**Product:** benchtop glue dispensing robot with a turning nozzle

**Who needs it**
- Small assembly shops and labs that seal or bond housings in short runs. They buy from our catalogue, set the machine on a bench and run it themselves.
- By hand, beads vary and operators tire.

**What it must do**
- Reach 400 × 400 × 100 mm. The nozzle turns through 360° at 360°/s.
- Move at 500 mm/s across and along, and 300 mm/s vertically.
- Carry 10 kg of work, and 2 kg of payload on the head.
- Repeat a bead's position within 0.1 mm.
- Take four round housings in 134 mm nests, and work up to 80 mm tall.
- Put at least 6 bar on thick silicone or epoxy, and stop without a drip.

**Fits**
- Standard 310 ml cartridge, 49.5 × 215 mm, M15 × 1.5 spout, changed without tools.
- ISO 80369-7 Luer lock needles.
- Shop air at 6 bar. Any air chamber opened for reloading must stand 9 bar.
- 230 V through an IEC C14 inlet, 320 W at most.

**Bench and handling**
- Bench space 850 mm wide, 900 mm deep and 1,150 mm high, with everything that moves; a loose control lead may lie outside.
- 50 kg at most, for two people to lift.
- Must not tip when pushed rearward with 100 N at its top.

**Safety and surroundings**
- A latching stop button removes drive power and stops the glue.
- The head must not fall when power fails.
- Indoor use. Dripped glue must not land on the guides.

**Making it**
- 300 a year, at a middle price.
- We are a small machine builder. There is no budget for moulds, and one fitter assembles each machine with hand tools and a small press.

The designer's answer:

## What the loads come to

I estimate 3.5 kg for the moving table and fixture, 3.5 kg for the carriage and 4.5 kg for the head; all are to be weighed. At 2 m/s², before friction:

- Along: (3.5 + 10) × 2 = 27 N.
- Across: (3.5 + 4.5 + 2 + 0.4 for the glue) × 2 = 21 N.
- Vertical: 4.5 + 2 + 0.4 for the glue = 6.9 kg, so 6.9 × 9.81 = 68 N before it accelerates.

The cartridge piston is 47 mm across, or 1,735 mm². Six bar on it means 1,041 N, which is more than any axis sees.

## Who moves, and how

| Choice | Option | At the brief's limits | Result |
|---|---|---|---|
| Layout | Cantilever arm | 102 N × 0.5 m = 51 N m at one root | Rejected |
| | Travelling bridge | About 18 kg to move, guided and driven at two sides | Rejected |
| | Fixed bridge, moving table | 102 N × 0.6 m / 4 = 15 N m in the beam; 13.5 kg moves | Chosen |
| Drive | Screw, 10 mm lead | 500 mm/s needs 3,000 rpm from a stepper | Rejected |
| | Toothed belt, 60 mm a turn | 500 rpm | Chosen |
| Glue pressure | 25 mm ram alone | 295 N / 1,735 mm² = 1.7 bar | Too weak |
| | 47 mm ram alone | 6 bar, but 0.6 × 47 / (2 × 1.25) = 11 MPa in the plastic cartridge | Rejected |
| | 25 mm ram plus air around the cartridge | 6 + 1.4 = 7.4 bar, as the air pushes back on the ram's rod with 47 N | Chosen |
| Nozzle | Turn the whole valve | Winds up two air tubes and the glue tube | Rejected |
| | Turn a hollow spindle under a fixed valve | Needs a rotary seal under glue pressure | Chosen |

The moving table costs depth: at full travel the fixture reaches 91 mm behind the rear panel.

## One belt drive, used three times

X, Y and Z share the motor, pulley, idler, tensioner and belt clamp. A 57 mm stepper gives 0.8 N m running. On a 20-tooth, 3 mm pulley that is 0.8 × 2π / 0.06 = 84 N, against 27 N and 21 N. Holding torque gives 131 N, so a stalled belt loads its idler pin with 2 × 131 = 262 N; I allow 270 N.

Y and X each run on two 12 mm rails, 56 mm apart, with four blocks. Even if all 10.4 kg on the X axis hung at the nozzle, 163 mm ahead of the channel's floor, that would be 102 × 163 / 56 = 297 N a rail, shared by two blocks. Polyurethane buffers stand 1 mm beyond the travel.

Z has one 15 mm rail. A tension spring relieves the motor of 4 N at the top and 31 N at the bottom. The worst case is starting upward near the top: at 2 m/s² that would take 68 − 4 + 6.9 × 2 = 78 N of the 84 N, before friction. A stepper that slips there drops the head, so the controller holds Z to 1 m/s²: 68 − 4 + 7 = 71 N, and it still reaches 300 mm/s in 45 mm. A belt doesn't hold by itself, so the Z motor has a power-off brake: 1 N m gives 105 N at the belt.

## Turning the needle but not the hoses

The stainless spindle runs in two bearings 39 mm apart, the lower one preloaded by a wave washer. A fixed stem under the valve dips into a bush and a lip seal in the spindle's head. A 20:40 belt drives it with 0.8 × (1 / 2.8) × 2 = 0.57 N m. The motor is held to 1 A, which limits the 6 mm belt to 71 N.

## A cartridge in a pressure holder

The holder is a 55 × 51 mm tube between a screwed foot and a screwed cap. Air surrounds the cartridge, so its wall carries only the ram's 1.4 bar. At 9 bar the tube's thinnest threaded wall, 1.08 mm, sees 0.9 × 51 / (2 × 1.08) = 21 MPa. The foot's 3 mm floor bears more: about 1.24 × 0.9 × (25.5 / 3)² = 81 MPa as a freely supported plate, against about 240 MPa at yield. The ram's nose closes the cap, so the ram is one listed for 10 bar; one listed for the shop's 6 bar would fall 3 bar short.

The ram's 200 mm stroke brings the piston to 0.5 mm from the cartridge's floor. Glue goes through an adapter, a PTFE tube, the suck-back valve and the spindle to the Luer lock.

To reload, the operator vents the holder and draws back the ram with the hand valve, presses the stop to vent the ram's nose, pulls three push-in tubes, turns the cap about seven turns and unscrews the cartridge, which stands 17 mm proud.

## What 300 a year pays for

| Pieces | Material | Process | What it asks of the shape |
|---|---|---|---|
| Base sides, nose, rear panel, columns, beam, bed, Z housing, X, Y and Z covers | 6063-T6 | Extruded, sawn, milled | One section throughout; screw ports and T-slots come free |
| Saddle, carriage, slider, head plates, clamps, foot bars | 6061-T6 | Milled or sawn from plate and bar | Flat faces, plain pockets |
| Column and Z caps, hood, W cover | 5052-H32 | Laser, some bent | Even thickness; clinch nuts where too thin to tap |
| Decks, flags, vane, caps of the nose, rear panel and Y bed | Stainless 304 | Laser | Flat, or one bend |
| Floor | Galvanised steel | Laser | Flat, with clinch fasteners |
| Spindle, stem, nozzle, adapter | Stainless 303 | Turned | Round, with spanner flats |
| Holder foot, cap, tube | 6061-T6, black | Turned; drawn tube threaded | Round, fine threads |
| Idler pins | 42CrMo4 | Turned | Round, slotted head |
| Fixture | Phenolic laminate | Milled | Shallow nests |

Motors, guides, belts, bearings, valves, ram, drivers, supply and pendant are bought.

## Wires, air and the stop

Mains stays in the base, with its own wireway and earth wires to the nose, rear panel and decks. The bridge and head carry 24 V at most. Wires climb the left column and cross to the head in a cable chain of 54 mm radius.

The stop button feeds the drive relay's coil, the Z brake and both solenoids. Opening it cuts the drivers, brakes the head, shuts the glue valve and vents the ram.

## Build and service

Dowels set the Y bed on its cross members before the sides are screwed on. The bridge follows, then the electrics on their floor plate, wired from above before the decks slide in. Two screws from below hold each foot bar under the plate. The W unit is built on the bench. The valve is lowered into the spindle's bush, which centres it; a shim then fills the gap behind it. For service the decks slide out to the rear once the rear panel is off, and the spindle's bore is rodded clean in place.

## Check against the brief

| Target | Verdict |
|---|---|
| Reach, 360° turn | Met: 400 × 400 × 100 mm, ±180° |
| Speeds, payloads | X and Y met: 21 and 27 of 84 N. Z isn't shown: held to 1 m/s² it needs 71 of 84 N, so friction and any extra weight may take 13 N. They are to be measured under full load; if they take more, Z needs a stronger motor. The nozzle's seal friction is to be tested |
| 0.1 mm repeatability | To be tested; a full step is 0.3 mm, so it rests on microstepping |
| Four 134 mm nests | Met: they end 150 mm from centre; the needle reaches at least 194 |
| 80 mm work | Met: 97 mm under the raised needle |
| 6 bar on glue | Met: 7.4 bar before friction |
| No drip | To be tested |
| Cartridge, needle and inlet fits | Met: 51 mm bore and 216 mm of length for the cartridge, M15 × 1.5 adapter, ISO 80369-7 lock, C14 inlet |
| Reload without tools | Met, but three tubes must be pulled |
| 9 bar | Met for stress, 81 of 240 MPa, and by the ram that closes the cap, which is listed for 10 bar. The assembled holder is to be proof-tested |
| Bench space | Met: 748 × 813 × 1,034 mm, moving parts and plugs included |
| 50 kg | Met by estimate: 42.8 kg, to be weighed |
| 320 W | Met: 24 V × 9 A = 216 W, which leaves 104 W for supply losses |
| Stop, no falling head | Met by circuit and brake, 105 N against 68 N; the brake's and the relay's plugs can't be swapped |
| Drips off guides | Met for falling drips: the 110 mm Y cover overhangs the 99 mm bed, and the saddle reaches under both its edges. Only the blocks' wipers seal against the rest |
| 100 N rearward push | Not shown yet: by estimate it takes 110 N to tip it with the table at the rear, or 108 N with the pendant in hand, and more with the table forward. It is to be weighed; if it falls short, the rear feet can go 33 mm further back on longer bars |
| Middle price, no moulds | Not costed: parts, fitter's hours and dies for ten extruded sections are to be priced. No piece we make needs a mould; whether the budget bears the dies is to be asked |
| One fitter, hand tools | Met: screws throughout, and the small press for dowels, bearings and clinch fasteners |

With rear feet near the columns, 70 mm ahead of the base sides' rear ends, an estimated 75 to 90 N would tip the machine with the table forward. The table at the rear costs another 3.5 × 9.81 × 0.4 / 1.034 = 13 N, so the rear feet have to stand (100 − 75 + 13) × 1,034 / (42.5 × 9.81) = 94 mm further back. They stand 120 mm back, to cover the estimated weights: 75 − 13 + 120 × 42.5 × 9.81 / 1,034 = 110 N, without counting the 0.3 kg of the two 30 × 12 mm bars that carry them. The bars are screwed under the base sides' ledges, on either side of the fixture's overhang. Their feet end 33 mm short of its furthest reach, so they take no more of the bench. Two nuts clamp each rear foot to its bar, one below and one sunk in the bar's top. Its shorter stud ends level with the bar, so that the rear panel still comes off over it.

Two weak spots stay open. The belts put 2 × 45 = 90 N on motor shafts commonly rated at about 75 N, so the motors must be ones listed for 90 N, or get outboard bearings. The steppers run without encoders, so a lost step shows only at homing; they need encoders, or a homing check between parts, before release. A third is designed out: four coil plugs that fit one another. A swap would work the wrong coil, though the stop would still cut all four. With the brake's and the relay's plugs swapped, the brake might lift while the Z motor is dead, so the brake and both solenoids share one six-pole plug, which can't enter the two-pole socket of the relay's coil. The shared plug's wires are tested pin by pin before it is fitted.

design.py (build123d, millimetres) builds the pieces and their assembly, and ends with product, the parts list, where each made piece names the folder of its shop programs. Part 1 of 5:

FILE: design.py
"""Benchtop cartridge dispensing robot: a fixed bridge, a Y table, an XZ head and a turning nozzle."""

import math
from typing import NamedTuple

from build123d import *


X, Y, Z = Vector(1, 0, 0), Vector(0, 1, 0), Vector(0, 0, 1)
BOTH = (-1, 1)  # left, then right

# ---------------------------------------------------------------- base
BASE_HALF, BASE_Z, DECK_Z = 300, 50, 154
FRONT_Y, REAR_Y = -278, 335
SIDE_L, MID_Y = REAR_Y - FRONT_Y, (FRONT_Y + REAR_Y) / 2
SIDE_T, SIDE_H, WALL = 25, 106, 2.5
SIDE_SLOTS, SIDE_PORT = (20, 90), 16.5  # heights of the T-slots; the screw ports lie this far in
SLOT_MOUTH, SLOT_W, SLOT_DEPTH = 6.4, 11, 7  # takes M6 T-nuts
TOP_SLOT_IN, TOP_MOUTH, TOP_SLOT_W, TOP_SLOT_DEPTH, TOP_LIP = 10, 4.5, 8, 4.6, 1.6
STRIP_SUNK, STRIP_GAP = 0.8, 12  # the slot strips lie below the face and stop short of the columns
DECK_T, DECK_GROOVE, DECK_GRIP, DECK_PLAY = 2, 2.2, 4, 0.3
FLOOR_T, FOOT_LEDGE, FOOT_LEDGE_T = 2, 30, 8
CROSS_Z, CROSS_LEG, CROSS_T, CROSS_YS = 126, 40, 5, (FRONT_Y, 200)  # angles under the Y bed
CROSS_L, CROSS_LEDGE, CROSS_LEDGE_T = 2 * (BASE_HALF - SIDE_T), 25, 6
DOWEL_D, DOWEL_L, DOWEL_OUT, BED_SCREW_Y, BED_DOWEL_X = 4, 10, 4.5, 22, 26  # dowels square the bed, the bridge, the Z unit and the W box
FOOT_X, FOOT_YS, FOOT_D, FOOT_H = 257, (-220, 385), 50, 20
FOOT_BAR, FOOT_BAR_Y, FOOT_BAR_SCREWS, FOOT_BAR_SUNK, FOOT_BAR_WELL = (30, 160, 12), 323, (255, 300), 6, (20, 7)  # the rear feet stand behind the base, so that 100 N at the top doesn't tip it
END_CAP_T = 1.5
PANEL_L, PANEL_Z = 2 * (BASE_HALF - END_CAP_T), 52
PANEL_H = DECK_Z - PANEL_Z
NOSE_D, NOSE_STEP_D, NOSE_STEP_Z, NOSE_SLOPE, NOSE_BACK = 52, 40, 35, 35, 5
NOSE_OUTLINE = [(0, 0), (0, PANEL_H), (NOSE_SLOPE - NOSE_D, PANEL_H), (-NOSE_D, PANEL_H - NOSE_SLOPE),
                (-NOSE_D, NOSE_STEP_Z), (-NOSE_STEP_D, NOSE_STEP_Z), (-NOSE_STEP_D, 0)]
NOSE_PORTS = [(-16.5, 97.5, 280), (-5.5, 77, 180), (-48, 64.5, 340), (-48, 39, 45), (-5.5, 24, 180), (-36, 4, 45)]  # y, z, facing
WIREWAYS, WIREWAY_Z, WIREWAY_H = {"sockets": (-212, 104), "buttons": (114, 44), "mains": (243, 36)}, 17.5, 21  # in the nose's back, x and length; mains has its own
NUT_WINDOW, NUT_WINDOW_Z, NOSE_SCREW_XS = (30, 41), 51.5, (60, 254)  # a box spanner reaches each switch's nut along its axis
BUTTON_NUT, STOP_NUT = (14, 3), (19, 4)  # across flats, high
BUTTON_X, BUTTON_PITCH, BUTTON_DOWN, BUTTON_D, STOP_D = 91, 46, 18.5, 12, 16
SOCKET_Z, ROCKER_X, DSUB_X, USB_X = 18, 243, -237, -189
ROCKER_CUT, DSUB_CUT, USB_CUT, DSUB_PITCH, USB_PITCH = (27, 18), (19, 11), (15, 8), 25, 28  # DE-9 and USB mini-B panel sizes
REAR_D, REAR_WALL, REAR_LIPS, REAR_LIP_T = 17, 3, (32, 77), 4
REAR_PORTS = [(12.5, 97.5, 225), (4, 80.5, 0), (4, 28, 0), (12.5, 4.5, 135)]
INLET_X, INLET_Z, INLET_CUT, INLET_PITCH = 200, 54.5, (29, 34), 36  # IEC 60320 C14 with fuse and filter
VENT_X, VENT_PITCH, VENTS, VENT = -150, 12, 12, (5, 36)

# ---------------------------------------------------------------- electrics on the floor
FLOOR_TOP = BASE_Z + FLOOR_T
SUPPLY_AT, SUPPLY, SUPPLY_HOLES = (172, 10), (115, 215, 30), (50, 150)  # its screws may enter by 3 mm at most
DRIVER_ATS, DRIVER, DRIVER_PITCH = [(-40, 120), (-150, 120), (-150, -5), (-150, -130)], (76, 118, 34), 112  # Y, X, Z, W
BOARD_AT, BOARD, BOARD_HOLES, STANDOFF_H = (-20, -120), (100, 160, 1.6), [(x, y) for x in (-45, 45) for y in (-75, 0, 75)], 8
BOARD_PLUGS = {"supply": (39, -58), "relay": (41, -42), "stop": (41, -30), "buttons": (41, -14), "valve": (41, 19), "ram": (41, 24),
               "brake": (41, 29), "watch": (41, 46), "fan": (41, 56), "pendant": (-22, -71), "usb": (0, -71),
               "Y step": (27, 71), "X step": (9, 71), "Z step": (-9, 71), "W step": (-27, 71),
               "Y home": (-41, 56), "X home": (-41, 42), "Z home": (-41, 28), "W home": (-41, 14)}
STOP_PLUG_PITCH = 3.96  # JST VH
RELAY_AT, RELAY, RELAY_PITCH = (80, -180), (22, 28, 36), 38
FUSE_AT, FUSE, FUSE_PITCH = (135, -171), (14, 26, 28), 34
FAN_AT, FAN, FAN_T, FAN_PITCH, GRILLE_RADII, GRILLE_SLOT = (100, 275), 80, 25, 71.5, (19, 27, 35), 5
EARTH_AT, BOND_X, BOND_Z, TAG_D, TAG_T = (222, 230), 150, 66, 9, 1  # the nose and the rear panel hold mains parts, and have earth wires of their own
DECK_STUD_Y, STUD_D, STUD_L = 313, 4, 12  # each deck plate is earthed at a flush stud

# ---------------------------------------------------------------- bridge
COLUMN_Y, COLUMN_D, COLUMN_T, COLUMN_IN, COLUMN_OUT, COLUMN_END = 255, 90, 25, 6, 5, 6
COLUMN_GROOVES, COLUMN_PORTS, COLUMN_PORT_X, COLUMN_BOLTS = 30, 25, 18, 15
COLUMN_SEAM, SEAM_R = 30, 0.8  # a fine line down the outer face
COLUMN_DOWEL_Y, BEAM_DOWEL_H = 233, 7
BEAM_Z, BEAM_HALF, BEAM_WALL, BEAM_BACK, BEAM_BACK_T = 450, 46, 5, -58, 3
BEAM_TOP = BEAM_Z + BEAM_HALF
COLUMN_H, CAP_T = BEAM_TOP - BASE_Z, 2
BEAM_PORT_B, BEAM_PORT_HS = 38, (0, -12, -50)
RISER_Z, RISER_D, RISER_TOP_Y, CHAIN_FEED_X, FEED_WAY_D = 105, 26, 272, -285, 22  # the wires' way up the left column
MOTOR_WINDOW, PLUG_ROOM = 61, 30  # in the beam's back, with room for the motor's plug and two fingers
X_COVER_HALF, X_COVER_H, X_COVER_T, X_COVER_BEVEL, X_COVER_SCREWS = 318, 66, 7, (7, 4), (310, 20)
COVER_SKIN = 2
PLATE_AT, PLATE = (152, BEAM_Z), (86, 50, 0.5)  # rating plate
LABEL_X, LABEL = 247, (80, 48, 0.3)  # warning label
REGULATOR_AT, REGULATOR_SCREWS = (-351, 245, 196), (24, 28)
SOLENOID_AT, SOLENOID_SCREWS = (-325, 265, 327), (8, 9)
LEAD_HOLE, LEAD_D = (221, 285), 6.5  # the solenoid's lead enters the column
BEAM_BACK_Y = COLUMN_Y + COLUMN_D / 2
RAM_REGULATOR_X, DUMP_X, DUMP_LEAD_X, AIR_BODY, AIR_FITTING, AIR_SCREWS = -262, -176, -132, (30, 32, 18), 27, 11  # the ram's air set, on the beam's back
CHAIN_Y, CHAIN_W, CHAIN_H, CHAIN_R, CHAIN_BEND_X = 275, 44, 20, 54, 120
CHAIN_LINKS = (14, 6, 7)  # lower run, bend, upper run
CHAIN_PITCH, CHAIN_END, CHAIN_SCREWS = 2 * CHAIN_R * math.sin(math.pi / 2 / CHAIN_LINKS[1]), 22, 10
CHAIN_START_X = CHAIN_BEND_X - CHAIN_LINKS[0] * CHAIN_PITCH
CHAIN_END_X = CHAIN_BEND_X - CHAIN_LINKS[2] * CHAIN_PITCH - CHAIN_END

# ---------------------------------------------------------------- belt axes
# Each has its own frame: a along the travel, b across it, h up from the channel's floor.
MOTOR, MOTOR_L, MOTOR_HOLES, MOTOR_PILOT, MOTOR_FLANGE, SHAFT_D, SHAFT_L, SHAFT_FLAT = 57, 56, 47.14, 38.1, 5, 8, 24, 3.5  # NEMA 23
BED_T, SEAT_H, SEAT_T, SHOULDER, TROUGH, TROUGH_T, LIP_H, RIDE_H = 6, 11, 6, 1, 15, 3, 32, 24
PULLEY_TEETH, BELT_PITCH, PULLEY_D, PULLEY_FLANGE, PULLEY_H, PULLEY_L = 20, 3, 18.34, 24, 5.5, 18  # HTD 3M
PULLEY_HUB, PULLEY_SCREW = (18, 7), -3.5  # the hub and its set screws lie toward the motor, beside the belt
BELT_T, BELT_W, BELT_H = 1.4, 15, 7  # set to 45 N a strand, which puts 90 N on the motor's 8 mm shaft
PULLEY_WAY = 27
RAIL_B, RAIL_L, BLOCK_A = 28, 515, 33
CLAMP_L, CLAMP_BACK, CLAMP_JAW, CLAMP_H, CLAMP_SLOT, CLAMP_FLOOR, GRIP_T = 36, 6, 3, 1, 4.2, 6.5, 2.2
SET_D, SET_L, W_HUB_DS = 4, 5, (18, 21)  # the pulleys' set screws bear on the shafts' flats
SET_SCREW, SHAFT_FLATS = f"ISO4026 M{SET_D}x{SET_L}", {"first": X, "second": Y}
BELT_OUT = PULLEY_D / 2 + BELT_T
CLAMP_SCREW_A, GRIP_SCREW_A, GRIP_SCREW_H = 13, 6, 14.5
FLAG_T, FLAG_L, FLAG_B, FLAG_H, FLAG_FOOT, FLAG_SCREW = 1, 21, -1, 7, 6.5, (3.6, 11)  # flag and sensor clear the belt's teeth by 1.5
SENSOR, SENSOR_BASE, SENSOR_GAP, SENSOR_PITCH, SENSOR_LEAD = (23, 11, 13), 3, 3.5, 16, (4, 3)
SLIDE_W, SLIDE_T, SLIDE_BACK, SLIDE_LUG, SLIDE_LUG_T, LUG_H, SLIDE_SCREW_A, SLIDE_PLAY = 26, 5, 25, 24, 7, 14, 18, 5
ANCHOR_A, ANCHOR_T, ANCHOR_H, ANCHOR_SCREW_B, PULL_H = 40, 8, 15, 8, 9  # a spanner reaches the pulling screw from the channel's open side
IDLER_BEARING, IDLER_SPACERS, SPACER_D = (5, 13, 4), (1.5, 6), 7.5  # 695
PIN_L, PIN_HEAD, PIN_THREAD, PIN_SLOT = 20, 3, 5.5, (1.5, 1.4)
# The buffers meet the riders' end faces. The loaded table at full speed crushes its pair by 4 mm; the clamp has 6.5 before it meets anything.
BUFFER_D, BUFFER_L, BUFFER_STUD, OVERTRAVEL = 10, 12, 5, 1
BUFFER_POST, BUFFER_POST_H, Z_BUFFER_POST_H, BUFFER_DOWN, BUFFER_B, Z_BUFFER_B, POST_SCREW_B, POST_SUNK = (12, 18), 20, 26, 4.5, 25, 29, 5, 3
SCREW_SEAT = 3  # metal under the heads of the block screws


class Guide(NamedTuple):
    """A miniature profile rail and its block."""
    width: float
    high: float
    pitch: float
    block: tuple  # length, width, height over the seat, gap under it
    holes: float


MGN12, MGN15 = Guide(12, 8, 25, (45.4, 27, 13, 3), 20), Guide(15, 10, 40, (58.8, 32, 16, 4), 25)

# ---------------------------------------------------------------- table
XY_TRAVEL, Z_TRAVEL = 400, 100
Y_MIDDLE, SADDLE_Y, TABLE_Y = 39, -142, -102
BED_HALF, BED_BEAD, BED_LEDGE, BED_FOOT_B = 46, 49.5, 52, 38  # the channels clear their riders by 1.5, for the extrusions' tolerance
BED_Z = CROSS_Z + BED_T
Y_COVER_W, Y_COVER_Z, Y_BEAD, Y_CAP_SCREW_H = 110, 180, 8, 27.5
CARRIAGE_HALF, SADDLE_L, SADDLE_WING, SADDLE_RIB, TABLE_SCREW_A = 42, 120, (33, 39), (56.5, 66.5), 40
TABLE, TABLE_T, TABLE_Z, TABLE_GRID, TABLE_DOWELS = 200, 10, 182, 50, 50
FIXTURE, FIXTURE_T, FIXTURE_R = (346, 328), 10, 4
NEST_PITCH, NEST_D, NEST_DEPTH = (165, 160), 134, 2.5
POCKET_D, POCKET_W, POCKET_DEPTH = 116, 88, 5
RELIEF_PITCH, RELIEF, RELIEF_R, RELIEF_DEPTH = (70, 74), (14, 12), 3.5, 8

# ---------------------------------------------------------------- carriage and Z unit
X_FLOOR_Y, Z_X = 242, -117
CARRIAGE_L, CARRIAGE_TOP, CARRIAGE_RIB, CARRIAGE_RIB_H, HANGER_A = 120, 31, 34, 41.5, 33  # the Z unit comes off with its rail in place
Z_FLOOR_Y = X_FLOOR_Y - CARRIAGE_RIB_H - BED_T
Z_BOTTOM, Z_TOP, Z_HALF, Z_WALL, Z_LIP_H = 305, BEAM_TOP + CHAIN_H + 2 * CHAIN_R, 42, 3, 34
Z_MIDDLE, Z_BELT_OFF, Z_RAIL_B, Z_SHELF_B, Z_RAIL_L, Z_BLOCK_A = 462, 9.5, 30.5, 20, 220, 30  # the tip comes down to 2 mm over the nests' pockets
Z_SEAT_H = RIDE_H - MGN15.block[2]
SLIDER_Z, SLIDER_A, SLIDER_L, SLIDER_HALF, SLIDER_WING, SLIDER_RIB, SLIDER_TOP = 465, -10, 134, 37.5, (35, 42), (40, 48), 53
Z_COVER_Y, Z_COVER_W, Z_COVER_LIP, Z_COVER_SCREWS, Z_FLANGE = 143, 70, 5, (20, 10), (56, 16)
Z_CAP_SCREWS = [(-20, 3), (2, 3), (32, -1)]  # across from the housing's middle, behind its floor
HOOD_D, HOOD_H, HOOD_GAP, HOOD_SCREWS = 41, 78, 0.5, (28, 12)
SPRING_X, SPRING_H, SPRING_TOP, SPRING_DROP, POST_D = -30.5, 12, 614, 52, 6
SPRING_WIRE, SPRING_D, SPRING_COILS, SPRING_FREE = 1.4, 14, 72, 125
SPRING_L = SPRING_TOP - (SLIDER_Z - SPRING_DROP) - POST_D
BRAKE_D, BRAKE_L = 44, 28  # on the Z motor's rear shaft
HAND_VALVE_Z, HAND_VALVE_SCREWS, HAND_VALVE_T = 588, (9, 18), 18

# ---------------------------------------------------------------- head
PLATE_T = 8
SLIDE_PLATE_Y = Z_FLOOR_Y - SLIDER_TOP - PLATE_T  # its front face
SLIDE_PLATE_W, SLIDE_PLATE_ZS, SLIDER_SCREW_PITCH, SPARE_HOLES = 102, (385, 537), 50, (19, 522)
BACK_Y = SLIDE_PLATE_Y - PLATE_T
BOX_XS, BOX_Y, BOX_ZS, BOX_T = (-188, -76), 49, (326, 374), 1.5
BOX_X, BOX_W = sum(BOX_XS) / 2, BOX_XS[1] - BOX_XS[0]
BOX_PLAY = 0.2  # each side of the W plate and the guard, between the cover's bends
BACK_TOP, BACK_NOTCH, BACK_SCREWS = 500, (-92, 448), ((-152, -100), (434, 486))
BACK_SPARE = [(-180, 485), (-180, 455), (-135, 423)]
W_PLATE_T, W_PLATE_SCREWS, BOX_FRONT_SCREWS, BOX_LOW_SCREW, SENSOR_WAY = 13, (-168, -122, -98), 36, 335, (-84, 112)
GUARD_T, GUARD_WEB, GUARD_STEP_X, GUARD_SCREWS = 10, 3, -135, 14
W_SCREW_Z, GUARD_SCREW_Z = BOX_ZS[1] - W_PLATE_T / 2, BOX_ZS[0] + GUARD_T / 2
NOZZLE_X, NOZZLE_Y = -111, 79
CLIP_X, CLIP_Z, CLIP_BORE, CLIP_T, CLIP_W, CLIP_SCREW = -124, 482, 8, 1.2, 10, 11  # holds the W leads behind the valve
W_MOTOR_AT = (NOZZLE_X - 48, NOZZLE_Y + 12.5)  # suits a 160 mm belt of 2 mm pitch
W_MOTOR_SHIFT = 0.5  # each way on its screws, to set the belt's tension
W_TEETH, W_PITCH, W_BELT_Z, W_BELT_W, W_BELT_T = (20, 40), 2, 355.5, 6, 0.9  # GT2
W_BEARING, W_LIP_D, RETAINER_D, RETAINER_PCD = (12, 24, 6), 21, 38, 31  # 6901
NOSE_BEARING, NOSE_BEARING_Z, NOSE_LIP_D, WAVE_SPRING = (10, 22, 6), 329, 14, (16, 21.5, 0.3, 1.5)  # 6900, 39 mm below the upper one and sprung against it
SPINDLE_HEAD, SPINDLE_END, SPINDLE_NOSE_D, SPINDLE_BORE = (15.5, 11), -61, 9.8, 4
SPINDLE_THREAD = (NOSE_BEARING_Z + NOSE_BEARING[2] - BOX_ZS[1], -30)
SPINDLE_FLAT, NOSE_FLATS = (5.5, -39, -23.5), (8, 8)  # for the pulley and the vane; for a spanner while the nozzle is undone
SWIVEL_D, SWIVEL_DEPTH, SWIVEL_RELIEF, STEM_D, SEAL_L, GUIDE_L = 10, 8, (7, 3), 6, 3.5, 4  # a lip seal and a guide bush in the spindle's head
V_RING = (21, 24, 5.5)  # body, lip, height: keeps any leak off the bearing
W_SPACER, W_HUB, VANE_T, VANE_D, VANE_R, VANE_W = 8, 7, 1, 22, 26, 8
W_RIM = 9
VANE_Z = W_BELT_Z - W_RIM / 2 - W_HUB - VANE_T
W_SET_Z = W_BELT_Z - W_RIM / 2 - W_HUB / 2 - BOX_ZS[1]  # the spindle pulley's set screw, from the W plate's top
SENSOR_BLOCK = (24, 14, 12)
NOZZLE_D, NOZZLE_BORE, NOZZLE_STUD, NOZZLE_L = 8, 2.5, 8, 44
LOCK_STUD, LOCK_BODY, LUER, LOCK_COLLAR, LOCK_THREAD = 5, 8, (4.57, 4, 9.5), (9.5, 7.4), (7.8, 2.5)  # ISO 80369-7 Luer lock
NOZZLE_FLATS = (7, 6)  # for a spanner
TIP_Z = 242
VALVE_Z, VALVE_D, VALVE_BLOCK, VALVE_BLOCK_Z, VALVE_SCREWS, VALVE_LIFT = 391, 25, (34, 26, 20), 456, 11, 2
STEM_COLLAR, STEM_FLATS, STEM_L, STEM_STUD, STEM_BORE = (14, 5), 12, 16, 8, 3
SHIM_T = 1  # peeled to suit
FEED_Y, FEED_Z, FEED_D, FEED_BORE, FEED_SOCKET = 56, 415, 12, 8, (14, 26)
ARM_XS, ARM_ZS, ARM_SCREWS = (-90, 36), (450, 487), [(-84, 456), (-84, 476), (-73, 455), (-73, 479)]
ARM_SPARE = [(-63, 466), (-50, 459), (-50, 479), (30, 459), (30, 479)]
HOLDER_X, HOLDER_Y, HOLDER_Z = -8, 93, 453
HOLDER_CLAMP, CLAMP_FRONT, CLAMP_CORNER, HOLDER_SCREWS, SADDLE_SCREWS, NECK_D = (66, 20), 37, 14, 22, 26, 55
CLAMP_SPLIT, CLAMP_GAP, CLAMP_MOUTH, CLAMP_TONGUE, CLAMP_SUNK = 28, 1, 26, 20, 5  # the clamp's tongue presses the foot into the saddle, its screws at 1 N m
NECK_PLAY = 0.1  # off the foot's neck, so that it enters the saddle when both are anodised
NECK_R = (NECK_D - NECK_PLAY) / 2
CARTRIDGE_D, CARTRIDGE_L, CARTRIDGE_BORE, CARTRIDGE_FLOOR, SPOUT_D, SPOUT_L = 49.5, 215, 47, 1.5, 15, 15  # the standard 300/310 ml cartridge, M15 x 1.5 spout
CARTRIDGE_PROUD, CARTRIDGE_ROOM = 17, 1  # out of the tube, for the fingers that screw it in; under the cap's roof
HOLDER_CAP_D, HOLDER_FOOT_H, HOLDER_CAP_H, HOLDER_FLOOR, HOLDER_ROOF, FOOT_BOSS = 59, 24, 37, 3, 8, (26, 4)
CARTRIDGE_Z = HOLDER_Z + HOLDER_FLOOR
HOLDER_TOP = CARTRIDGE_Z + CARTRIDGE_L + CARTRIDGE_ROOM + HOLDER_ROOF
TUBE_D, TUBE_BORE, TUBE_PITCH, TUBE_THREADS, TUBE_CHAMFER = 55, 51, 1.5, (22, 14), 0.9
TUBE_ZS = (477, CARTRIDGE_Z + CARTRIDGE_L - CARTRIDGE_PROUD)
CAP_PORT_TURN, CAP_AIR_R = 55, 21  # air enters the roof from behind and leaves it beside the pusher
GASKET_T, GASKET_SQUEEZE, SPOUT_WASHER_D = 2, 0.4, 13  # the cap seals on the tube's end, so air surrounds the cartridge and doesn't swell it
ADAPTER_D, ADAPTER_TIP, ADAPTER_CONE, ADAPTER_BORE, ADAPTER_Z = 23, 14, 16, 8, 427
ADAPTER_STUD, ADAPTER_FLATS = (20, 6.5), 21  # M20 x 1 into the foot
RAM_D, RAM_BORE, RAM_L, RAM_CAPS, RAM_NOSE, ROD_D, ROD_PITCH, RAM_STROKE = 30, 25, 274, (16, 14), (22, HOLDER_ROOF), 10, 1.25, 200  # M22 x 1.5 nose
PUSHER_D, PUSHER_T, ROD_SUNK = 40, 10.5, 0.5
PUSHER_Z = HOLDER_TOP - HOLDER_ROOF - PUSHER_T - 0.5
PENDANT_AT, PENDANT, PENDANT_HEAD = (-188, -330), (84, 190, 22), (108, 74)

# ---------------------------------------------------------------- holes and screws
PITCH = {3: 0.5, 4: 0.7, 5: 0.8, 6: 1, 8: 1.25}
CLEARANCE = {3: 3.4, 4: 4.5, 5: 5.5, 6: 6.6}
COUNTERBORE = {3: 6, 4: 8, 5: 9, 6: 10.5}
CLINCH = {3: (4.2, 6.3, 1.5), 4: (5.4, 7.9, 2)}  # shank, body, height
DRILL_POINT, DOWEL_GRIP = 140, 0.02


def placed(place, point):
    return (place * Pos(Vector(point))).position


def pointing(place, way):
    return placed(place, way) - place.position


def standing(point, up, along=None):
    """The place at a point whose z axis is up."""
    return Plane(Vector(point), x_dir=along, z_dir=up).location


class Holes(NamedTuple):
    """Like holes: their size, their mouths, the way into the metal and the depth of the full size."""
    d: float
    at: list
    way: Vector
    depth: float
    kind: str = "drilled"  # drilled, tapped, reamed or milled
    blind: bool = False
    bore: tuple = ()  # a counterbore's diameter and depth
    sink: float = 0  # a 90 degree countersink's diameter

    @property
    def core(self):
        return {"tapped": self.d - PITCH.get(self.d, 0), "reamed": round(self.d - 0.2, 1)}.get(self.kind, self.d)

    @property
    def drilled_depth(self):
        return self.depth + {"tapped": 3 * PITCH.get(self.d, 0), "reamed": 0.5}.get(self.kind, 0) * self.blind

    @property
    def point(self):
        return self.core / 2 / math.tan(math.radians(DRILL_POINT / 2))

    def within(self, place):
        """The same holes in the coordinates of a piece that stands at that place."""
        back = place.inverse()
        return self._replace(at=[placed(back, p) for p in self.at], way=pointing(back, self.way))

    def half_section(self):
        r, rim = self.d / 2, [(0, 0)]
        if self.bore:
            rim += [(self.bore[0] / 2, 0), (self.bore[0] / 2, -self.bore[1]), (r, -self.bore[1])]
        else:
            rim += [(self.sink / 2, 0), (r, r - self.sink / 2)] if self.sink else [(r, 0)]
        rim.append((r, -self.depth))
        if not self.blind or self.kind == "milled":
            return rim + [(0, -self.depth)]
        if self.core < self.d:
            rim += [(self.core / 2, -self.depth), (self.core / 2, -self.drilled_depth)]
        return rim + [(0, -self.drilled_depth - self.point)]


class Screws(NamedTuple):
    """Like screws: where their heads bear, the way they point, and how much they clamp before their thread starts."""
    name: str
    seats: list
    way: Vector
    grip: float
    body: str = "frame"

    @property
    def d(self):
        return int(self.name.split(" M")[1].split("x")[0])

    @property
    def length(self):
        return int(self.name.split("x")[1])

    def on(self, place, body):
        return self._replace(seats=[placed(place, p) for p in self.seats], way=pointing(place, self.way), body=body)

    def clear(self, sunk=0):
        """Their clearance holes, counterbored if the heads are sunk."""
        return Holes(CLEARANCE[self.d], [Vector(p) - self.way * sunk for p in self.seats], self.way, sunk + self.grip,
                     bore=(COUNTERBORE[self.d], sunk) if sunk else (), sink=2.25 * self.d * self.name.startswith("ISO10642"))

    def tapped(self, through=0):
        """Their tapped holes: through so much metal, or blind and two pitches deeper than the tips."""
        depth = through or math.ceil(self.length - self.grip + 2 * PITCH[self.d])
        return Holes(self.d, [Vector(p) + self.way * self.grip for p in self.seats], self.way, depth, "tapped", not through)

    def clinched(self, sheet):
        """The holes for their self-clinching nuts."""
        return self.tapped(sheet)._replace(d=CLINCH[self.d][0], kind="reamed")

    def nut_places(self, sheet=0):
        return [standing(Vector(p) + self.way * (self.grip + sheet), self.way) for p in self.seats]


class BeltAxis(NamedTuple):
    """A stepper, a belt and an idler in a channel, and the guides beside them."""
    name: str
    frame: Location
    travel: float
    at: float  # where the belt clamp stands
    fixed: str
    moving: str
    guide: Guide
    rails: tuple  # a and b of each rail's middle
    rail_l: float
    block_a: float
    screw_pitch: float
    rider_l: float
    post_bs: tuple  # b of the buffers at each end
    post_h: float
    post_screw: str

    motor = property(lambda self: -self.travel / 2 - 65)
    sensor = property(lambda self: -self.travel / 2 - 37)
    lead = property(lambda self: (self.sensor + SENSOR_LEAD[0], FLAG_B + SENSOR_LEAD[1], 0))
    idler = property(lambda self: self.travel / 2 + 51.5)
    seat = property(lambda self: RIDE_H - self.guide.block[2])
    rider = property(lambda self: self.frame * Pos(self.at, 0, 0))
    up = property(lambda self: pointing(self.frame, Z))
    along = property(lambda self: pointing(self.frame, X))

    def blocks(self):
        """The blocks' middles, seen from the belt clamp."""
        return [(a + s * self.block_a, b) for a, b in self.rails for s in BOTH]

    def posts(self):
        """The buffers' posts, each with its x axis toward the rider."""
        reach = (self.travel + self.rider_l + BUFFER_POST[0]) / 2 + OVERTRAVEL + BUFFER_L
        return [Pos(self.rails[0][0] + s * reach, b, self.seat) * Rot(0, 0, 90 + 90 * s) for s in BOTH for b in self.post_bs]

    def buffers(self):
        return [post * standing((BUFFER_POST[0] / 2, 0, self.post_h - BUFFER_DOWN), X) for post in self.posts()]

    def post_screws(self, *posts):
        grip = self.post_h - POST_SUNK
        return Screws(self.post_screw, [placed(post, (0, s * POST_SCREW_B, grip)) for post in posts for s in BOTH], -Z, grip)

    def fixed_screws(self):
        guide, last = self.guide, self.rail_l / 2 - (self.rail_l % self.guide.pitch or self.guide.pitch) / 2
        steps = [last - k * self.screw_pitch for k in range(int(2 * last // self.screw_pitch) + 1)]
        rail_grip = guide.high - 4.5
        return {
            "rail": Screws("ISO4762 M3x10", [(a + step, b, self.seat + rail_grip) for a, b in self.rails for step in steps], -Z, rail_grip),
            "post": self.post_screws(*self.posts()),
            "motor": Screws("ISO4762 M4x10", [(self.motor + i * MOTOR_HOLES / 2, j * MOTOR_HOLES / 2, -BED_T - MOTOR_FLANGE) for i in BOTH for j in BOTH], Z, MOTOR_FLANGE),
            "sensor": Screws("ISO7380 M3x6", [(self.sensor + s * SENSOR_PITCH / 2, FLAG_B, SENSOR_BASE) for s in BOTH], -Z, SENSOR_BASE),
            "slide": Screws("ISO4762 M4x10", [(self.idler + s * SLIDE_SCREW_A, 0, SLIDE_T) for s in BOTH], -Z, SLIDE_T),
            "anchor": Screws("ISO4762 M3x20", [(self.idler + ANCHOR_A, s * ANCHOR_SCREW_B, ANCHOR_H) for s in BOTH], -Z, ANCHOR_H),
            "pull": Screws("ISO4017 M4x20", [(self.idler + ANCHOR_A + ANCHOR_T / 2, 0, PULL_H)], -X, ANCHOR_A + ANCHOR_T / 2 - SLIDE_LUG - SLIDE_LUG_T)}

    def moving_screws(self):
        half = self.guide.holes / 2
        return {
            "block": Screws("ISO4762 M3x6", [(a + i * half, b + j * half, RIDE_H + SCREW_SEAT) for a, b in self.blocks() for i in BOTH for j in BOTH], -Z, SCREW_SEAT),
            "clamp": Screws("ISO4762 M3x8", [(s * CLAMP_SCREW_A, 0, RIDE_H + SCREW_SEAT) for s in BOTH], -Z, SCREW_SEAT),
            "flag": Screws("ISO7380 M3x5", [(-CLAMP_L / 2 - FLAG_T, *FLAG_SCREW)], X, FLAG_T),
            "grip": Screws("ISO4026 M4x12", [(s * GRIP_SCREW_A, PULLEY_D / 2 - GRIP_T - 12, GRIP_SCREW_H) for s in BOTH], Y, 0)}

    def channel_holes(self):
        screws, web = self.fixed_screws(), SEAT_T if self.guide is MGN12 else 0
        motor = [(a, b, SEAT_H) for a, b, _ in screws["motor"].seats]
        return [*(screws[k].tapped(web) for k in ("rail", "post")), *(screws[k].tapped(BED_T) for k in ("sensor", "slide", "anchor")),
                Holes(4, motor, -Z, SEAT_H + BED_T, "tapped") if self.guide is MGN12 else screws["motor"].tapped(self.seat + BED_T),
                Holes(4, [self.lead], -Z, BED_T),
                Holes(PULLEY_WAY, [(self.motor, 0, -BED_T)], Z, BED_T, "milled", bore=(MOTOR_PILOT + 0.1, 2))]

    def rider_holes(self, top, rib_top=0):
        """Counterbored holes for the blocks and the clamp; those beside the walls may start in the ribs."""
        screws, sunk = self.moving_screws(), lambda h: h - RIDE_H - SCREW_SEAT
        seats = screws["block"].seats + screws["clamp"].seats
        in_ribs = [p for p in seats if rib_top and abs(p[1]) > CARRIAGE_RIB]
        rows = [([p for p in seats if p not in in_ribs], top), (in_ribs, rib_top)]
        return [screws["block"]._replace(seats=row).clear(sunk(h)) for row, h in rows if row]


TWIN_RAILS = (MGN12, ((0, -RAIL_B), (0, RAIL_B)), RAIL_L, BLOCK_A, 2 * MGN12.pitch)  # screwed at every second hole
TWIN_POSTS = ((-BUFFER_B, BUFFER_B), BUFFER_POST_H, "ISO4762 M3x22")
Y_AXIS = BeltAxis("Y", standing((0, Y_MIDDLE, BED_Z), Z, -Y), XY_TRAVEL, Y_MIDDLE - SADDLE_Y, "frame", "table", *TWIN_RAILS, SADDLE_L, *TWIN_POSTS)
X_AXIS = BeltAxis("X", standing((0, X_FLOOR_Y, BEAM_Z), -Y, -X), XY_TRAVEL, -Z_X, "frame", "carriage", *TWIN_RAILS, CARRIAGE_L, *TWIN_POSTS)
Z_AXIS = BeltAxis("Z", standing((Z_X - Z_BELT_OFF, Z_FLOOR_Y, Z_MIDDLE), -Y, -Z), Z_TRAVEL, Z_MIDDLE - SLIDER_Z - SLIDER_A, "carriage", "head",
                  MGN15, ((SLIDER_A, Z_RAIL_B),), Z_RAIL_L, Z_BLOCK_A, MGN15.pitch, SLIDER_L, (Z_BUFFER_B,), Z_BUFFER_POST_H, "ISO4762 M3x30")
AXES = (Y_AXIS, X_AXIS, Z_AXIS)

# ---------------------------------------------------------------- where the pieces stand
SIDE_AT = {s: Pos(s * BASE_HALF, MID_Y, BASE_Z) for s in BOTH}
COLUMN_AT = {s: Pos(s * BASE_HALF, COLUMN_Y, BASE_Z) for s in BOTH}
COLUMN_CAP_AT = {s: Pos(s * BASE_HALF, COLUMN_Y, BEAM_TOP) * Rot(0, 0, 90 - 90 * s) for s in BOTH}
CROSS_AT = [Pos(0, y, CROSS_Z) for y in CROSS_YS]
NOSE_AT, REAR_AT, FLOOR_AT = Pos(0, FRONT_Y, PANEL_Z), Pos(0, REAR_Y, PANEL_Z), Pos(0, MID_Y, BASE_Z)
FOOT_BAR_ATS = [Pos(s * FOOT_X, FOOT_BAR_Y, BASE_Z - FOOT_BAR[2]) for s in BOTH]
DECK_W = BASE_HALF - SIDE_T + DECK_GRIP - BED_HALF - 2 * DECK_PLAY
DECK_X = BED_HALF + DECK_PLAY + DECK_W / 2
DECK_ATS = [Pos(s * DECK_X, MID_Y, DECK_Z - DECK_T) for s in BOTH]
DECK_STUD_ATS = [standing((s * DECK_X, DECK_STUD_Y, DECK_Z), -Z, X) for s in BOTH]
SLOPE_OUT = Vector(0, -1, 1).normalized()
BUTTON_ATS = [NOSE_AT * standing((BUTTON_X + k * BUTTON_PITCH, NOSE_SLOPE - NOSE_D - BUTTON_DOWN, PANEL_H - BUTTON_DOWN), SLOPE_OUT, X) for k in range(5)]
STOP_AT = BUTTON_ATS.pop(3)
ROCKER_AT, DSUB_AT, USB_AT = (NOSE_AT * standing((x, -NOSE_STEP_D, SOCKET_Z), -Y, X) for x in (ROCKER_X, DSUB_X, USB_X))
INLET_AT = REAR_AT * standing((INLET_X, REAR_D, INLET_Z), Y, -X)
BUSH_ATS = [standing((SIDE_T - BASE_HALF, COLUMN_Y, RISER_Z), X), standing((-BASE_HALF, RISER_TOP_Y, BEAM_Z), X),
            Pos(CHAIN_FEED_X, RISER_TOP_Y, BEAM_TOP), standing((-BASE_HALF - COLUMN_T, *LEAD_HOLE), -X), standing((DUMP_LEAD_X, BEAM_BACK_Y, BEAM_Z + 28), Y)]
RAM_REGULATOR_AT, DUMP_AT = (standing((x, BEAM_BACK_Y, BEAM_Z), Y, -X) for x in (RAM_REGULATOR_X, DUMP_X))
Y_COVER_AT = Pos(0, MID_Y, Y_COVER_Z)
Y_CAP_AT = [standing((0, FRONT_Y, DECK_Z), -Y, X), standing((0, REAR_Y, DECK_Z), Y, -X)]
TABLE_AT, FIXTURE_AT = Pos(0, TABLE_Y, TABLE_Z), Pos(0, TABLE_Y, TABLE_Z + TABLE_T)
X_COVER_Y = COLUMN_Y - COLUMN_D / 2 - X_COVER_T
X_COVER_AT = Pos(0, X_COVER_Y, BEAM_Z)
Z_COVER_AT = Pos(Z_X, Z_COVER_Y, (Z_BOTTOM + Z_TOP) / 2)
Z_COVER_L = Z_TOP - Z_BOTTOM + 2 * CAP_T
Z_TOP_CAP_AT, Z_BOTTOM_CAP_AT = Pos(Z_X, Z_FLOOR_Y, Z_TOP), Pos(Z_X, Z_FLOOR_Y, Z_BOTTOM)
HOOD_Y = Z_FLOOR_Y + BED_T + HOOD_GAP + HOOD_D / 2
HOOD_AT, HAND_VALVE_AT = Pos(Z_X, HOOD_Y, Z_TOP), Pos(Z_X - Z_HALF, HOOD_Y, HAND_VALVE_Z)
POST_ATS = [standing((Z_X + SPRING_X, Z_FLOOR_Y, SPRING_TOP), -Y), standing((Z_X + SPRING_X, Z_FLOOR_Y - RIDE_H, SLIDER_Z - SPRING_DROP), Y)]
SPRING_AT = Pos(Z_X + SPRING_X, Z_FLOOR_Y - SPRING_H, SLIDER_Z - SPRING_DROP + POST_D / 2)
SLIDE_PLATE_AT, BACK_AT = Pos(Z_X, SLIDE_PLATE_Y, SLIDE_PLATE_ZS[0]), Pos(BOX_X, BACK_Y, BOX_ZS[0])
ARM_AT, BOX_AT = Pos(ARM_XS[0], BACK_Y, ARM_ZS[0]), Pos(BOX_X, BOX_Y, BOX_ZS[0])
SPINDLE_AT, W_MOTOR_PLACE = Pos(NOZZLE_X, NOZZLE_Y, BOX_ZS[1]), standing((*W_MOTOR_AT, BOX_ZS[1]), -Z, X)
W_SENSOR_AT = standing((NOZZLE_X, BACK_Y - SENSOR_BLOCK[1], VANE_Z + VANE_T / 2), -Y, X)
GUARD_AT = Pos(NOZZLE_X, NOZZLE_Y, BOX_ZS[0] + GUARD_T)
VALVE_AT, CLIP_AT = Pos(NOZZLE_X, NOZZLE_Y, VALVE_Z), Pos(CLIP_X, BACK_Y - CLIP_T - CLIP_BORE / 2, CLIP_Z)
MOUNT_L = BACK_Y - NOZZLE_Y - VALVE_BLOCK[1] / 2 - SHIM_T
MOUNT_AT, HOLDER_AT = Pos(NOZZLE_X, BACK_Y, VALVE_BLOCK_Z), Pos(HOLDER_X, HOLDER_Y, HOLDER_Z)
HOLDER_REACH = BACK_Y - HOLDER_Y
RAM_AT = Pos(HOLDER_X, HOLDER_Y, HOLDER_TOP)
RAM_PORTS = [RAM_AT * Rot(0, 0, 35) * standing((0, -RAM_D / 2, z), -Y, along) for z, along in ((RAM_CAPS[0] / 2, (-1, 0, 1)), (RAM_L - RAM_CAPS[1] / 2, (-2, 0, -1)))]
CAP_PORT = RAM_AT * Rot(0, 0, CAP_PORT_TURN) * standing((HOLDER_CAP_D / 2, 0, -HOLDER_ROOF / 2), X, Z)
VALVE_PORTS = [VALVE_AT * standing((x, -VALVE_BLOCK[1] / 2, z), -Y, along) for x, z, along in ((-6, 88, (-1, 0, 2)), (6, 104, (0, 0, 1)))]

# ---------------------------------------------------------------- the screws, set by set
CAP, BUTTON, FLAT = "ISO4762 ", "ISO7380 ", "ISO10642 "
SCREWS = {
    "nose": Screws(CAP + "M5x10", [(s * x, FRONT_Y + CROSS_T, CROSS_Z - down) for s in BOTH for x in NOSE_SCREW_XS for down in (15, 31)], -Y, CROSS_T),
    "bed": Screws(CAP + "M5x10", [(s * BED_FOOT_B, y + BED_SCREW_Y, CROSS_Z - CROSS_T) for y in CROSS_YS for s in BOTH], Z, CROSS_T),
    "supply": Screws(BUTTON + "M4x5", [(SUPPLY_AT[0] + i * SUPPLY_HOLES[0] / 2, SUPPLY_AT[1] + j * SUPPLY_HOLES[1] / 2, BASE_Z) for i in BOTH for j in BOTH], Z, FLOOR_T),
    "drivers": Screws(CAP + "M4x8", [(x, y + s * DRIVER_PITCH / 2, FLOOR_TOP + 3) for x, y in DRIVER_ATS for s in BOTH], -Z, 3),
    "board": Screws(BUTTON + "M3x6", [(BOARD_AT[0] + x, BOARD_AT[1] + y, BASE_Z + STANDOFF_H + BOARD[2]) for x, y in BOARD_HOLES], -Z, BOARD[2]),
    "relay": Screws(BUTTON + "M3x6", [(RELAY_AT[0], RELAY_AT[1] + s * RELAY_PITCH / 2, FLOOR_TOP + 2) for s in BOTH], -Z, 2),
    "fuse": Screws(BUTTON + "M3x6", [(FUSE_AT[0], FUSE_AT[1] + s * FUSE_PITCH / 2, FLOOR_TOP + 2) for s in BOTH], -Z, 2),
    "fan": Screws(CAP + "M4x30", [(FAN_AT[0] + i * FAN_PITCH / 2, FAN_AT[1] + j * FAN_PITCH / 2, FLOOR_TOP + FAN_T) for i in BOTH for j in BOTH], -Z, FAN_T),
    "nose bond": Screws(BUTTON + "M4x6", [(BOND_X, FRONT_Y + TAG_T, BOND_Z)], -Y, TAG_T),
    "rear bond": Screws(BUTTON + "M4x5", [(BOND_X, REAR_Y - TAG_T, BOND_Z)], Y, TAG_T),
    "dsub": Screws(BUTTON + "M3x6", [(s * DSUB_PITCH / 2, 0, 0) for s in BOTH], -Z, WALL).on(DSUB_AT, "frame"),
    "usb": Screws(BUTTON + "M3x6", [(s * USB_PITCH / 2, 0, 0) for s in BOTH], -Z, WALL).on(USB_AT, "frame"),
    "inlet": Screws(BUTTON + "M3x6", [(s * INLET_PITCH / 2, 0, 3) for s in BOTH], -Z, 3).on(INLET_AT, "frame"),
    "X cover": Screws(FLAT + "M4x12", [(i * X_COVER_SCREWS[0], X_COVER_Y, BEAM_Z + j * X_COVER_SCREWS[1]) for i in BOTH for j in BOTH], Y, X_COVER_T),
    "regulator": Screws(BUTTON + "M4x8", [(-BASE_HALF - COLUMN_T - 2, REGULATOR_AT[1] + s * REGULATOR_SCREWS[0], REGULATOR_AT[2] + REGULATOR_SCREWS[1]) for s in BOTH], X, 2),
    "solenoid": Screws(CAP + "M3x25", [(SOLENOID_AT[0] - 22, SOLENOID_AT[1] + s * SOLENOID_SCREWS[0], SOLENOID_AT[2] + s * SOLENOID_SCREWS[1]) for s in BOTH], X, 22),
    **{key: Screws(CAP + "M3x22", [(s * AIR_SCREWS, s * AIR_SCREWS, AIR_BODY[2]) for s in BOTH], -Z, AIR_BODY[2]).on(at, "frame") for key, at in (("ram regulator", RAM_REGULATOR_AT), ("dump valve", DUMP_AT))},
    "chain foot": Screws(BUTTON + "M4x8", [(CHAIN_START_X + CHAIN_PITCH / 2, CHAIN_Y - 3 + s * CHAIN_SCREWS, BEAM_TOP + WALL) for s in BOTH], -Z, WALL),
    "table": Screws(CAP + "M4x12", [(i * sum(SADDLE_RIB) / 2, SADDLE_Y + j * TABLE_SCREW_A, TABLE_Z + 5) for i in BOTH for j in BOTH], -Z, 5, "table"),
    "fixture": Screws(CAP + "M4x12", [(i * NEST_PITCH[0] / 2, TABLE_Y + j * NEST_PITCH[1] / 2, TABLE_Z + TABLE_T + 4) for i, j in ((-1, 0), (0, -1), (1, 0), (0, 1))], -Z, 4, "table"),
    "hanger left": Screws(CAP + "M4x12", [(Z_X - HANGER_A, Z_FLOOR_Y, BEAM_Z + s * BEAM_PORT_B) for s in BOTH], Y, BED_T, "carriage"),
    "hanger right": Screws(CAP + "M4x12", [(Z_X + HANGER_A, Z_FLOOR_Y, BEAM_Z + s * BEAM_PORT_B) for s in BOTH], Y, BED_T, "carriage"),
    "Z top cap": Screws(BUTTON + "M3x8", [(Z_X + u, Z_FLOOR_Y + v, Z_TOP + CAP_T) for u, v in Z_CAP_SCREWS], -Z, CAP_T, "carriage"),
    "Z bottom cap": Screws(BUTTON + "M3x8", [(Z_X + u, Z_FLOOR_Y + v, Z_BOTTOM - CAP_T) for u, v in Z_CAP_SCREWS], Z, CAP_T, "carriage"),
    "Z cover top": Screws(BUTTON + "M3x6", [(Z_X + s * Z_COVER_SCREWS[0], Z_COVER_Y, Z_TOP + CAP_T - Z_COVER_SCREWS[1]) for s in BOTH], Y, COVER_SKIN, "carriage"),
    "Z cover bottom": Screws(BUTTON + "M3x6", [(Z_X + s * Z_COVER_SCREWS[0], Z_COVER_Y, Z_BOTTOM - CAP_T + Z_COVER_SCREWS[1]) for s in BOTH], Y, COVER_SKIN, "carriage"),
    "hood": Screws(BUTTON + "M3x6", [(Z_X + i * HOOD_SCREWS[0], HOOD_Y + j * HOOD_SCREWS[1], Z_TOP + CAP_T) for i in BOTH for j in BOTH], -Z, CAP_T, "carriage"),
    "hand valve": Screws(CAP + "M3x22", [(Z_X - Z_HALF - HAND_VALVE_T, HOOD_Y + s * HAND_VALVE_SCREWS[0], HAND_VALVE_Z + HAND_VALVE_SCREWS[1]) for s in BOTH], X, HAND_VALVE_T, "carriage"),
    "chain head": Screws(BUTTON + "M4x8", [(CHAIN_END_X + 5.5, CHAIN_Y + s * CHAIN_SCREWS, Z_TOP + CAP_T) for s in BOTH], -Z, CAP_T + WALL, "carriage"),
    "slide plate": Screws(CAP + "M4x10", [(Z_X + i * sum(SLIDER_RIB) / 2, SLIDE_PLATE_Y + 4.5, SLIDER_Z + j * SLIDER_SCREW_PITCH) for i in BOTH for j in (-1, 0, 1)], Y, PLATE_T - 4.5, "head"),
    "back plate": Screws(CAP + "M4x10", [(x, BACK_Y + 4.5, z) for x in BACK_SCREWS[0] for z in BACK_SCREWS[1]], Y, PLATE_T - 4.5, "head"),
    "W plate": Screws(CAP + "M4x12", [(x, SLIDE_PLATE_Y - 4.5, W_SCREW_Z) for x in W_PLATE_SCREWS], -Y, PLATE_T - 4.5, "head"),
    "W motor": Screws(CAP + "M4x12", [(i * MOTOR_HOLES / 2, j * MOTOR_HOLES / 2, -MOTOR_FLANGE) for i in BOTH for j in BOTH], Z, MOTOR_FLANGE).on(W_MOTOR_PLACE, "head"),
    "retainer": Screws(BUTTON + "M3x8", [(at.position.X, at.position.Y, CAP_T) for at in PolarLocations(RETAINER_PCD / 2, 3).local_locations], -Z, CAP_T).on(SPINDLE_AT, "head"),
    "W sensor": Screws(CAP + "M3x25", [(s * SENSOR_PITCH / 2, 0, SENSOR_BASE) for s in BOTH], -Z, SENSOR_BASE + SENSOR_BLOCK[1]).on(W_SENSOR_AT, "head"),
    "box front": Screws(BUTTON + "M4x8", [(BOX_X + s * BOX_FRONT_SCREWS, BOX_Y - BOX_T, W_SCREW_Z) for s in BOTH], Y, BOX_T, "head"),
    "guard": Screws(CAP + "M3x10", [(NOZZLE_X + s * GUARD_SCREWS, SLIDE_PLATE_Y - 4.5, GUARD_SCREW_Z) for s in BOTH], -Y, PLATE_T - 4.5, "head"),
    "clip": Screws(BUTTON + "M4x8", [(CLIP_X, BACK_Y - 2 * CLIP_T, CLIP_Z + CLIP_SCREW)], Y, 2 * CLIP_T, "head"),
    "mount": Screws(CAP + "M4x12", [(NOZZLE_X + s * VALVE_SCREWS, SLIDE_PLATE_Y - 4.5, VALVE_BLOCK_Z) for s in BOTH], -Y, PLATE_T - 4.5, "head"),
    "valve": Screws(CAP + "M4x30", [(NOZZLE_X + s * VALVE_SCREWS, NOZZLE_Y - VALVE_BLOCK[1] / 2 + 4, VALVE_BLOCK_Z) for s in BOTH], Y, VALVE_BLOCK[1] - 4 + SHIM_T, "head"),
    "arm": Screws(CAP + "M4x14", [(x, BACK_Y, z) for x, z in ARM_SCREWS], Y, PLATE_T, "head"),
    "holder saddle": Screws(CAP + "M5x16", [(HOLDER_X + s * SADDLE_SCREWS, SLIDE_PLATE_Y, HOLDER_Z + HOLDER_CLAMP[1] / 2) for s in BOTH], -Y, PLATE_T, "head"),
    "holder clamp": Screws(CAP + "M5x12", [(HOLDER_X + s * HOLDER_SCREWS, HOLDER_Y - CLAMP_FRONT + CLAMP_SUNK, HOLDER_Z + HOLDER_CLAMP[1] / 2) for s in BOTH], Y, CLAMP_FRONT - CLAMP_SUNK - CLAMP_SPLIT, "head"),

    **{f"W pulley {flat}": Screws(SET_SCREW, [way * (SHAFT_FLAT + SET_L) + Z * (BOX_ZS[1] - W_BELT_Z - W_RIM / 2 - W_HUB / 2)], -way, 0).on(W_MOTOR_PLACE, "W rotor")
       for flat, way in SHAFT_FLATS.items()},
    "spindle pulley": Screws(SET_SCREW, [(SPINDLE_FLAT[0] + SET_L, 0, W_SET_Z)], -X, 0).on(SPINDLE_AT, "nozzle"),
}
SIDE_NAME = {-1: "left", 1: "right"}
for s, side in SIDE_NAME.items():
    SCREWS[f"cross {side}"] = Screws(CAP + "M5x12", [(s * (BASE_HALF - SIDE_T - CROSS_LEDGE / 2), y + back, CROSS_Z + CROSS_LEDGE_T) for y in CROSS_YS for back in (14, 30)], -Z, CROSS_LEDGE_T)
    SCREWS[f"rear {side}"] = Screws(CAP + "M5x12", [(s * (BASE_HALF - SIDE_PORT), REAR_Y + REAR_WALL, BASE_Z + z) for z in SIDE_SLOTS], -Y, REAR_WALL)
    SCREWS[f"floor {side}"] = Screws(BUTTON + "M4x8", [(s * FOOT_X, MID_Y + k * 195, BASE_Z) for k in (-1.5, -0.5, 0.5, 1.5)], Z, FLOOR_T)
    SCREWS[f"foot bar {side}"] = Screws(CAP + "M5x16", [(s * FOOT_X, y, BASE_Z - FOOT_BAR[2] + FOOT_BAR_SUNK) for y in FOOT_BAR_SCREWS], Z, FOOT_BAR[2] - FOOT_BAR_SUNK + FLOOR_T)
    SCREWS[f"nose cap {side}"] = Screws(BUTTON + "M3x8", [(s * BASE_HALF, FRONT_Y + y, PANEL_Z + z) for y, z, _ in NOSE_PORTS], X * -s, END_CAP_T)
    SCREWS[f"rear cap {side}"] = Screws(BUTTON + "M3x8", [(s * BASE_HALF, REAR_Y + y, PANEL_Z + z) for y, z, _ in REAR_PORTS], X * -s, END_CAP_T)
    SCREWS[f"column {side}"] = Screws(CAP + "M6x12", [(s * (BASE_HALF + COLUMN_IN), COLUMN_Y + j * COLUMN_BOLTS, BASE_Z + z) for z in SIDE_SLOTS for j in BOTH], X * -s, COLUMN_IN)
    SCREWS[f"beam {side}"] = Screws(CAP + "M5x16", [(s * (BASE_HALF + COLUMN_IN), X_FLOOR_Y - h, BEAM_Z + j * BEAM_PORT_B) for h in BEAM_PORT_HS for j in BOTH], X * -s, COLUMN_IN)
    SCREWS[f"column cap {side}"] = Screws(BUTTON + "M4x8", [(COLUMN_PORT_X, j * COLUMN_PORTS, CAP_T) for j in BOTH], -Z, CAP_T).on(COLUMN_CAP_AT[s], "frame")
    SCREWS[f"box {side}"] = Screws(BUTTON + "M3x6", [(BOX_X + s * (BOX_W / 2 + BOX_T), BACK_Y + PLATE_T / 2, z) for z in (BOX_LOW_SCREW, W_SCREW_Z)], X * -s, BOX_T, "head")
for end, place in zip(("front", "rear"), Y_CAP_AT):
    SCREWS[f"Y bed {end}"] = Screws(BUTTON + "M3x8", [(s * (BED_BEAD - 3), BED_Z + Y_CAP_SCREW_H - DECK_Z, END_CAP_T) for s in BOTH], -Z, END_CAP_T).on(place, "frame")
    SCREWS[f"Y cover {end}"] = Screws(BUTTON + "M3x8", [(s * (Y_COVER_W - Y_BEAD) / 2, Y_COVER_Z - Y_BEAD / 2 - DECK_Z, END_CAP_T) for s in BOTH], -Z, END_CAP_T).on(place, "frame")
for axis in AXES:
    SCREWS.update({f"{axis.name} {key}": screws.on(axis.frame, axis.fixed) for key, screws in axis.fixed_screws().items()})
    SCREWS.update({f"{axis.name} {key}": screws.on(axis.rider, axis.moving) for key, screws in axis.moving_screws().items()})
    for flat, way in SHAFT_FLATS.items():
        SCREWS[f"{axis.name} pulley {flat}"] = Screws(SET_SCREW, [way * (SHAFT_FLAT + SET_L) + (axis.motor, 0, PULLEY_H + PULLEY_SCREW)], -way, 0).on(axis.frame, f"{axis.name} rotor")

CLINCHED = {"Floor": (FLOOR_T, ("drivers", "relay", "fuse", "fan")), "Hood": (CAP_T, ("hood", "hand valve")),
            "Z top cap": (CAP_T, ("Z cover top",)), "Z bottom cap": (CAP_T, ("Z cover bottom",))}  # sheets too thin to tap, and the screws that go into them
FEET = [(s * FOOT_X, y) for y in FOOT_YS for s in BOTH]  # the front two, then the rear two
HANGER_DOWELS = [(Z_X, Z_FLOOR_Y + BED_T, BEAM_Z + s * BEAM_PORT_B) for s in BOTH]
FIXTURE_DOWELS = [(0, TABLE_Y + s * TABLE_DOWELS, TABLE_Z + TABLE_T) for s in BOTH]
BED_DOWELS = [(BED_DOWEL_X, y + BED_SCREW_Y, CROSS_Z) for y in CROSS_YS]
COLUMN_DOWELS = {s: [(s * BASE_HALF, COLUMN_DOWEL_Y, RISER_Z)] for s in BOTH}
BEAM_DOWELS = {s: [(s * BASE_HALF, X_FLOOR_Y - BEAM_DOWEL_H, BEAM_Z + j * BEAM_PORT_B) for j in BOTH] for s in BOTH}
W_DOWELS = [(NOZZLE_X, BACK_Y, z) for z in (W_SCREW_Z, GUARD_SCREW_Z)]


def dowel_seats(points, way, through):
    """The holes that grip dowels."""
    return Holes(DOWEL_D - DOWEL_GRIP, points, way, through, "reamed", sink=DOWEL_D + 0.6)


def dowel_sockets(points, way, through=0):
    """The holes that slip over them."""
    return Holes(DOWEL_D + DOWEL_GRIP, points, way, through or DOWEL_OUT + 1, "reamed", not through, sink=DOWEL_D + 0.6)


def dowel_places(points, way):
    """Dowels that are pressed in that way."""
    return [standing(Vector(p) - way * DOWEL_OUT, way) for p in points]


def within(place, *tables):
    return [holes.within(place) for holes in tables]


def side_holes(s):
    side = SIDE_NAME[s]
    riser = [Holes(RISER_D, [(s * BASE_HALF, COLUMN_Y, RISER_Z)], X * -s, SIDE_T, "milled")] * (s < 0)
    return within(SIDE_AT[s], SCREWS[f"cross {side}"].clear(), SCREWS[f"floor {side}"].tapped(FOOT_LEDGE_T), SCREWS[f"rear {side}"].tapped(),
                  Holes(8, [(s * FOOT_X, FOOT_YS[0], FLOOR_TOP)], Z, FOOT_LEDGE_T, "tapped"), SCREWS[f"foot bar {side}"].tapped(FOOT_LEDGE_T), dowel_sockets(COLUMN_DOWELS[s], X * -s, WALL), *riser)


def column_holes(s):
    side, cover = SIDE_NAME[s], SCREWS["X cover"]
    fittings = [Holes(RISER_D, [(-BASE_HALF, COLUMN_Y, RISER_Z), (-BASE_HALF, RISER_TOP_Y, BEAM_Z)], -X, COLUMN_IN, "milled"),
                Holes(LEAD_D, [(-BASE_HALF - COLUMN_T, *LEAD_HOLE)], X, COLUMN_OUT), SCREWS["regulator"].tapped(COLUMN_OUT), SCREWS["solenoid"].tapped(COLUMN_OUT)] * (s < 0)
    return within(COLUMN_AT[s], SCREWS[f"column {side}"].clear(COLUMN_T - COLUMN_IN), SCREWS[f"beam {side}"].clear(COLUMN_T - COLUMN_IN),
                  SCREWS[f"column cap {side}"].tapped(), cover._replace(seats=[p for p in cover.seats if p[0] * s > 0]).tapped(COLUMN_END),
                  dowel_seats(COLUMN_DOWELS[s] + BEAM_DOWELS[s], X * s, COLUMN_IN), *fittings)


def cross_holes():
    front = lambda screws: screws._replace(seats=[p for p in screws.seats if p[1] < 0])
    return within(CROSS_AT[0], SCREWS["nose"].clear(), front(SCREWS["bed"]).clear(), dowel_seats(BED_DOWELS[:1], -Z, CROSS_T),
                  *(front(SCREWS[f"cross {side}"]).tapped(CROSS_T) for side in SIDE_NAME.values()))


def tapped_for(*keys):
    return [SCREWS[key].tapped() for key in keys]


def clinched_in(piece):
    sheet, keys = CLINCHED[piece]
    return [SCREWS[key].clinched(sheet) for key in keys]


def clear_for(*keys):
    return [SCREWS[key].clear() for key in keys]


HOLES = {
    "Left side": side_holes(-1), "Right side": side_holes(1),
    "Left column": column_holes(-1), "Right column": column_holes(1),
    "Cross member": cross_holes(),
    "Nose": within(NOSE_AT, SCREWS["nose"].tapped(NOSE_BACK), SCREWS["nose bond"].tapped(NOSE_BACK), *clear_for("dsub", "usb"), *tapped_for("nose cap left", "nose cap right"),
                   Holes(BUTTON_D + 0.2, [at.position for at in BUTTON_ATS], -SLOPE_OUT, WALL), Holes(STOP_D + 0.2, [STOP_AT.position], -SLOPE_OUT, WALL)),
    "Nose cap": within(NOSE_AT * Pos(PANEL_L / 2, 0, 0), *clear_for("nose cap right")),
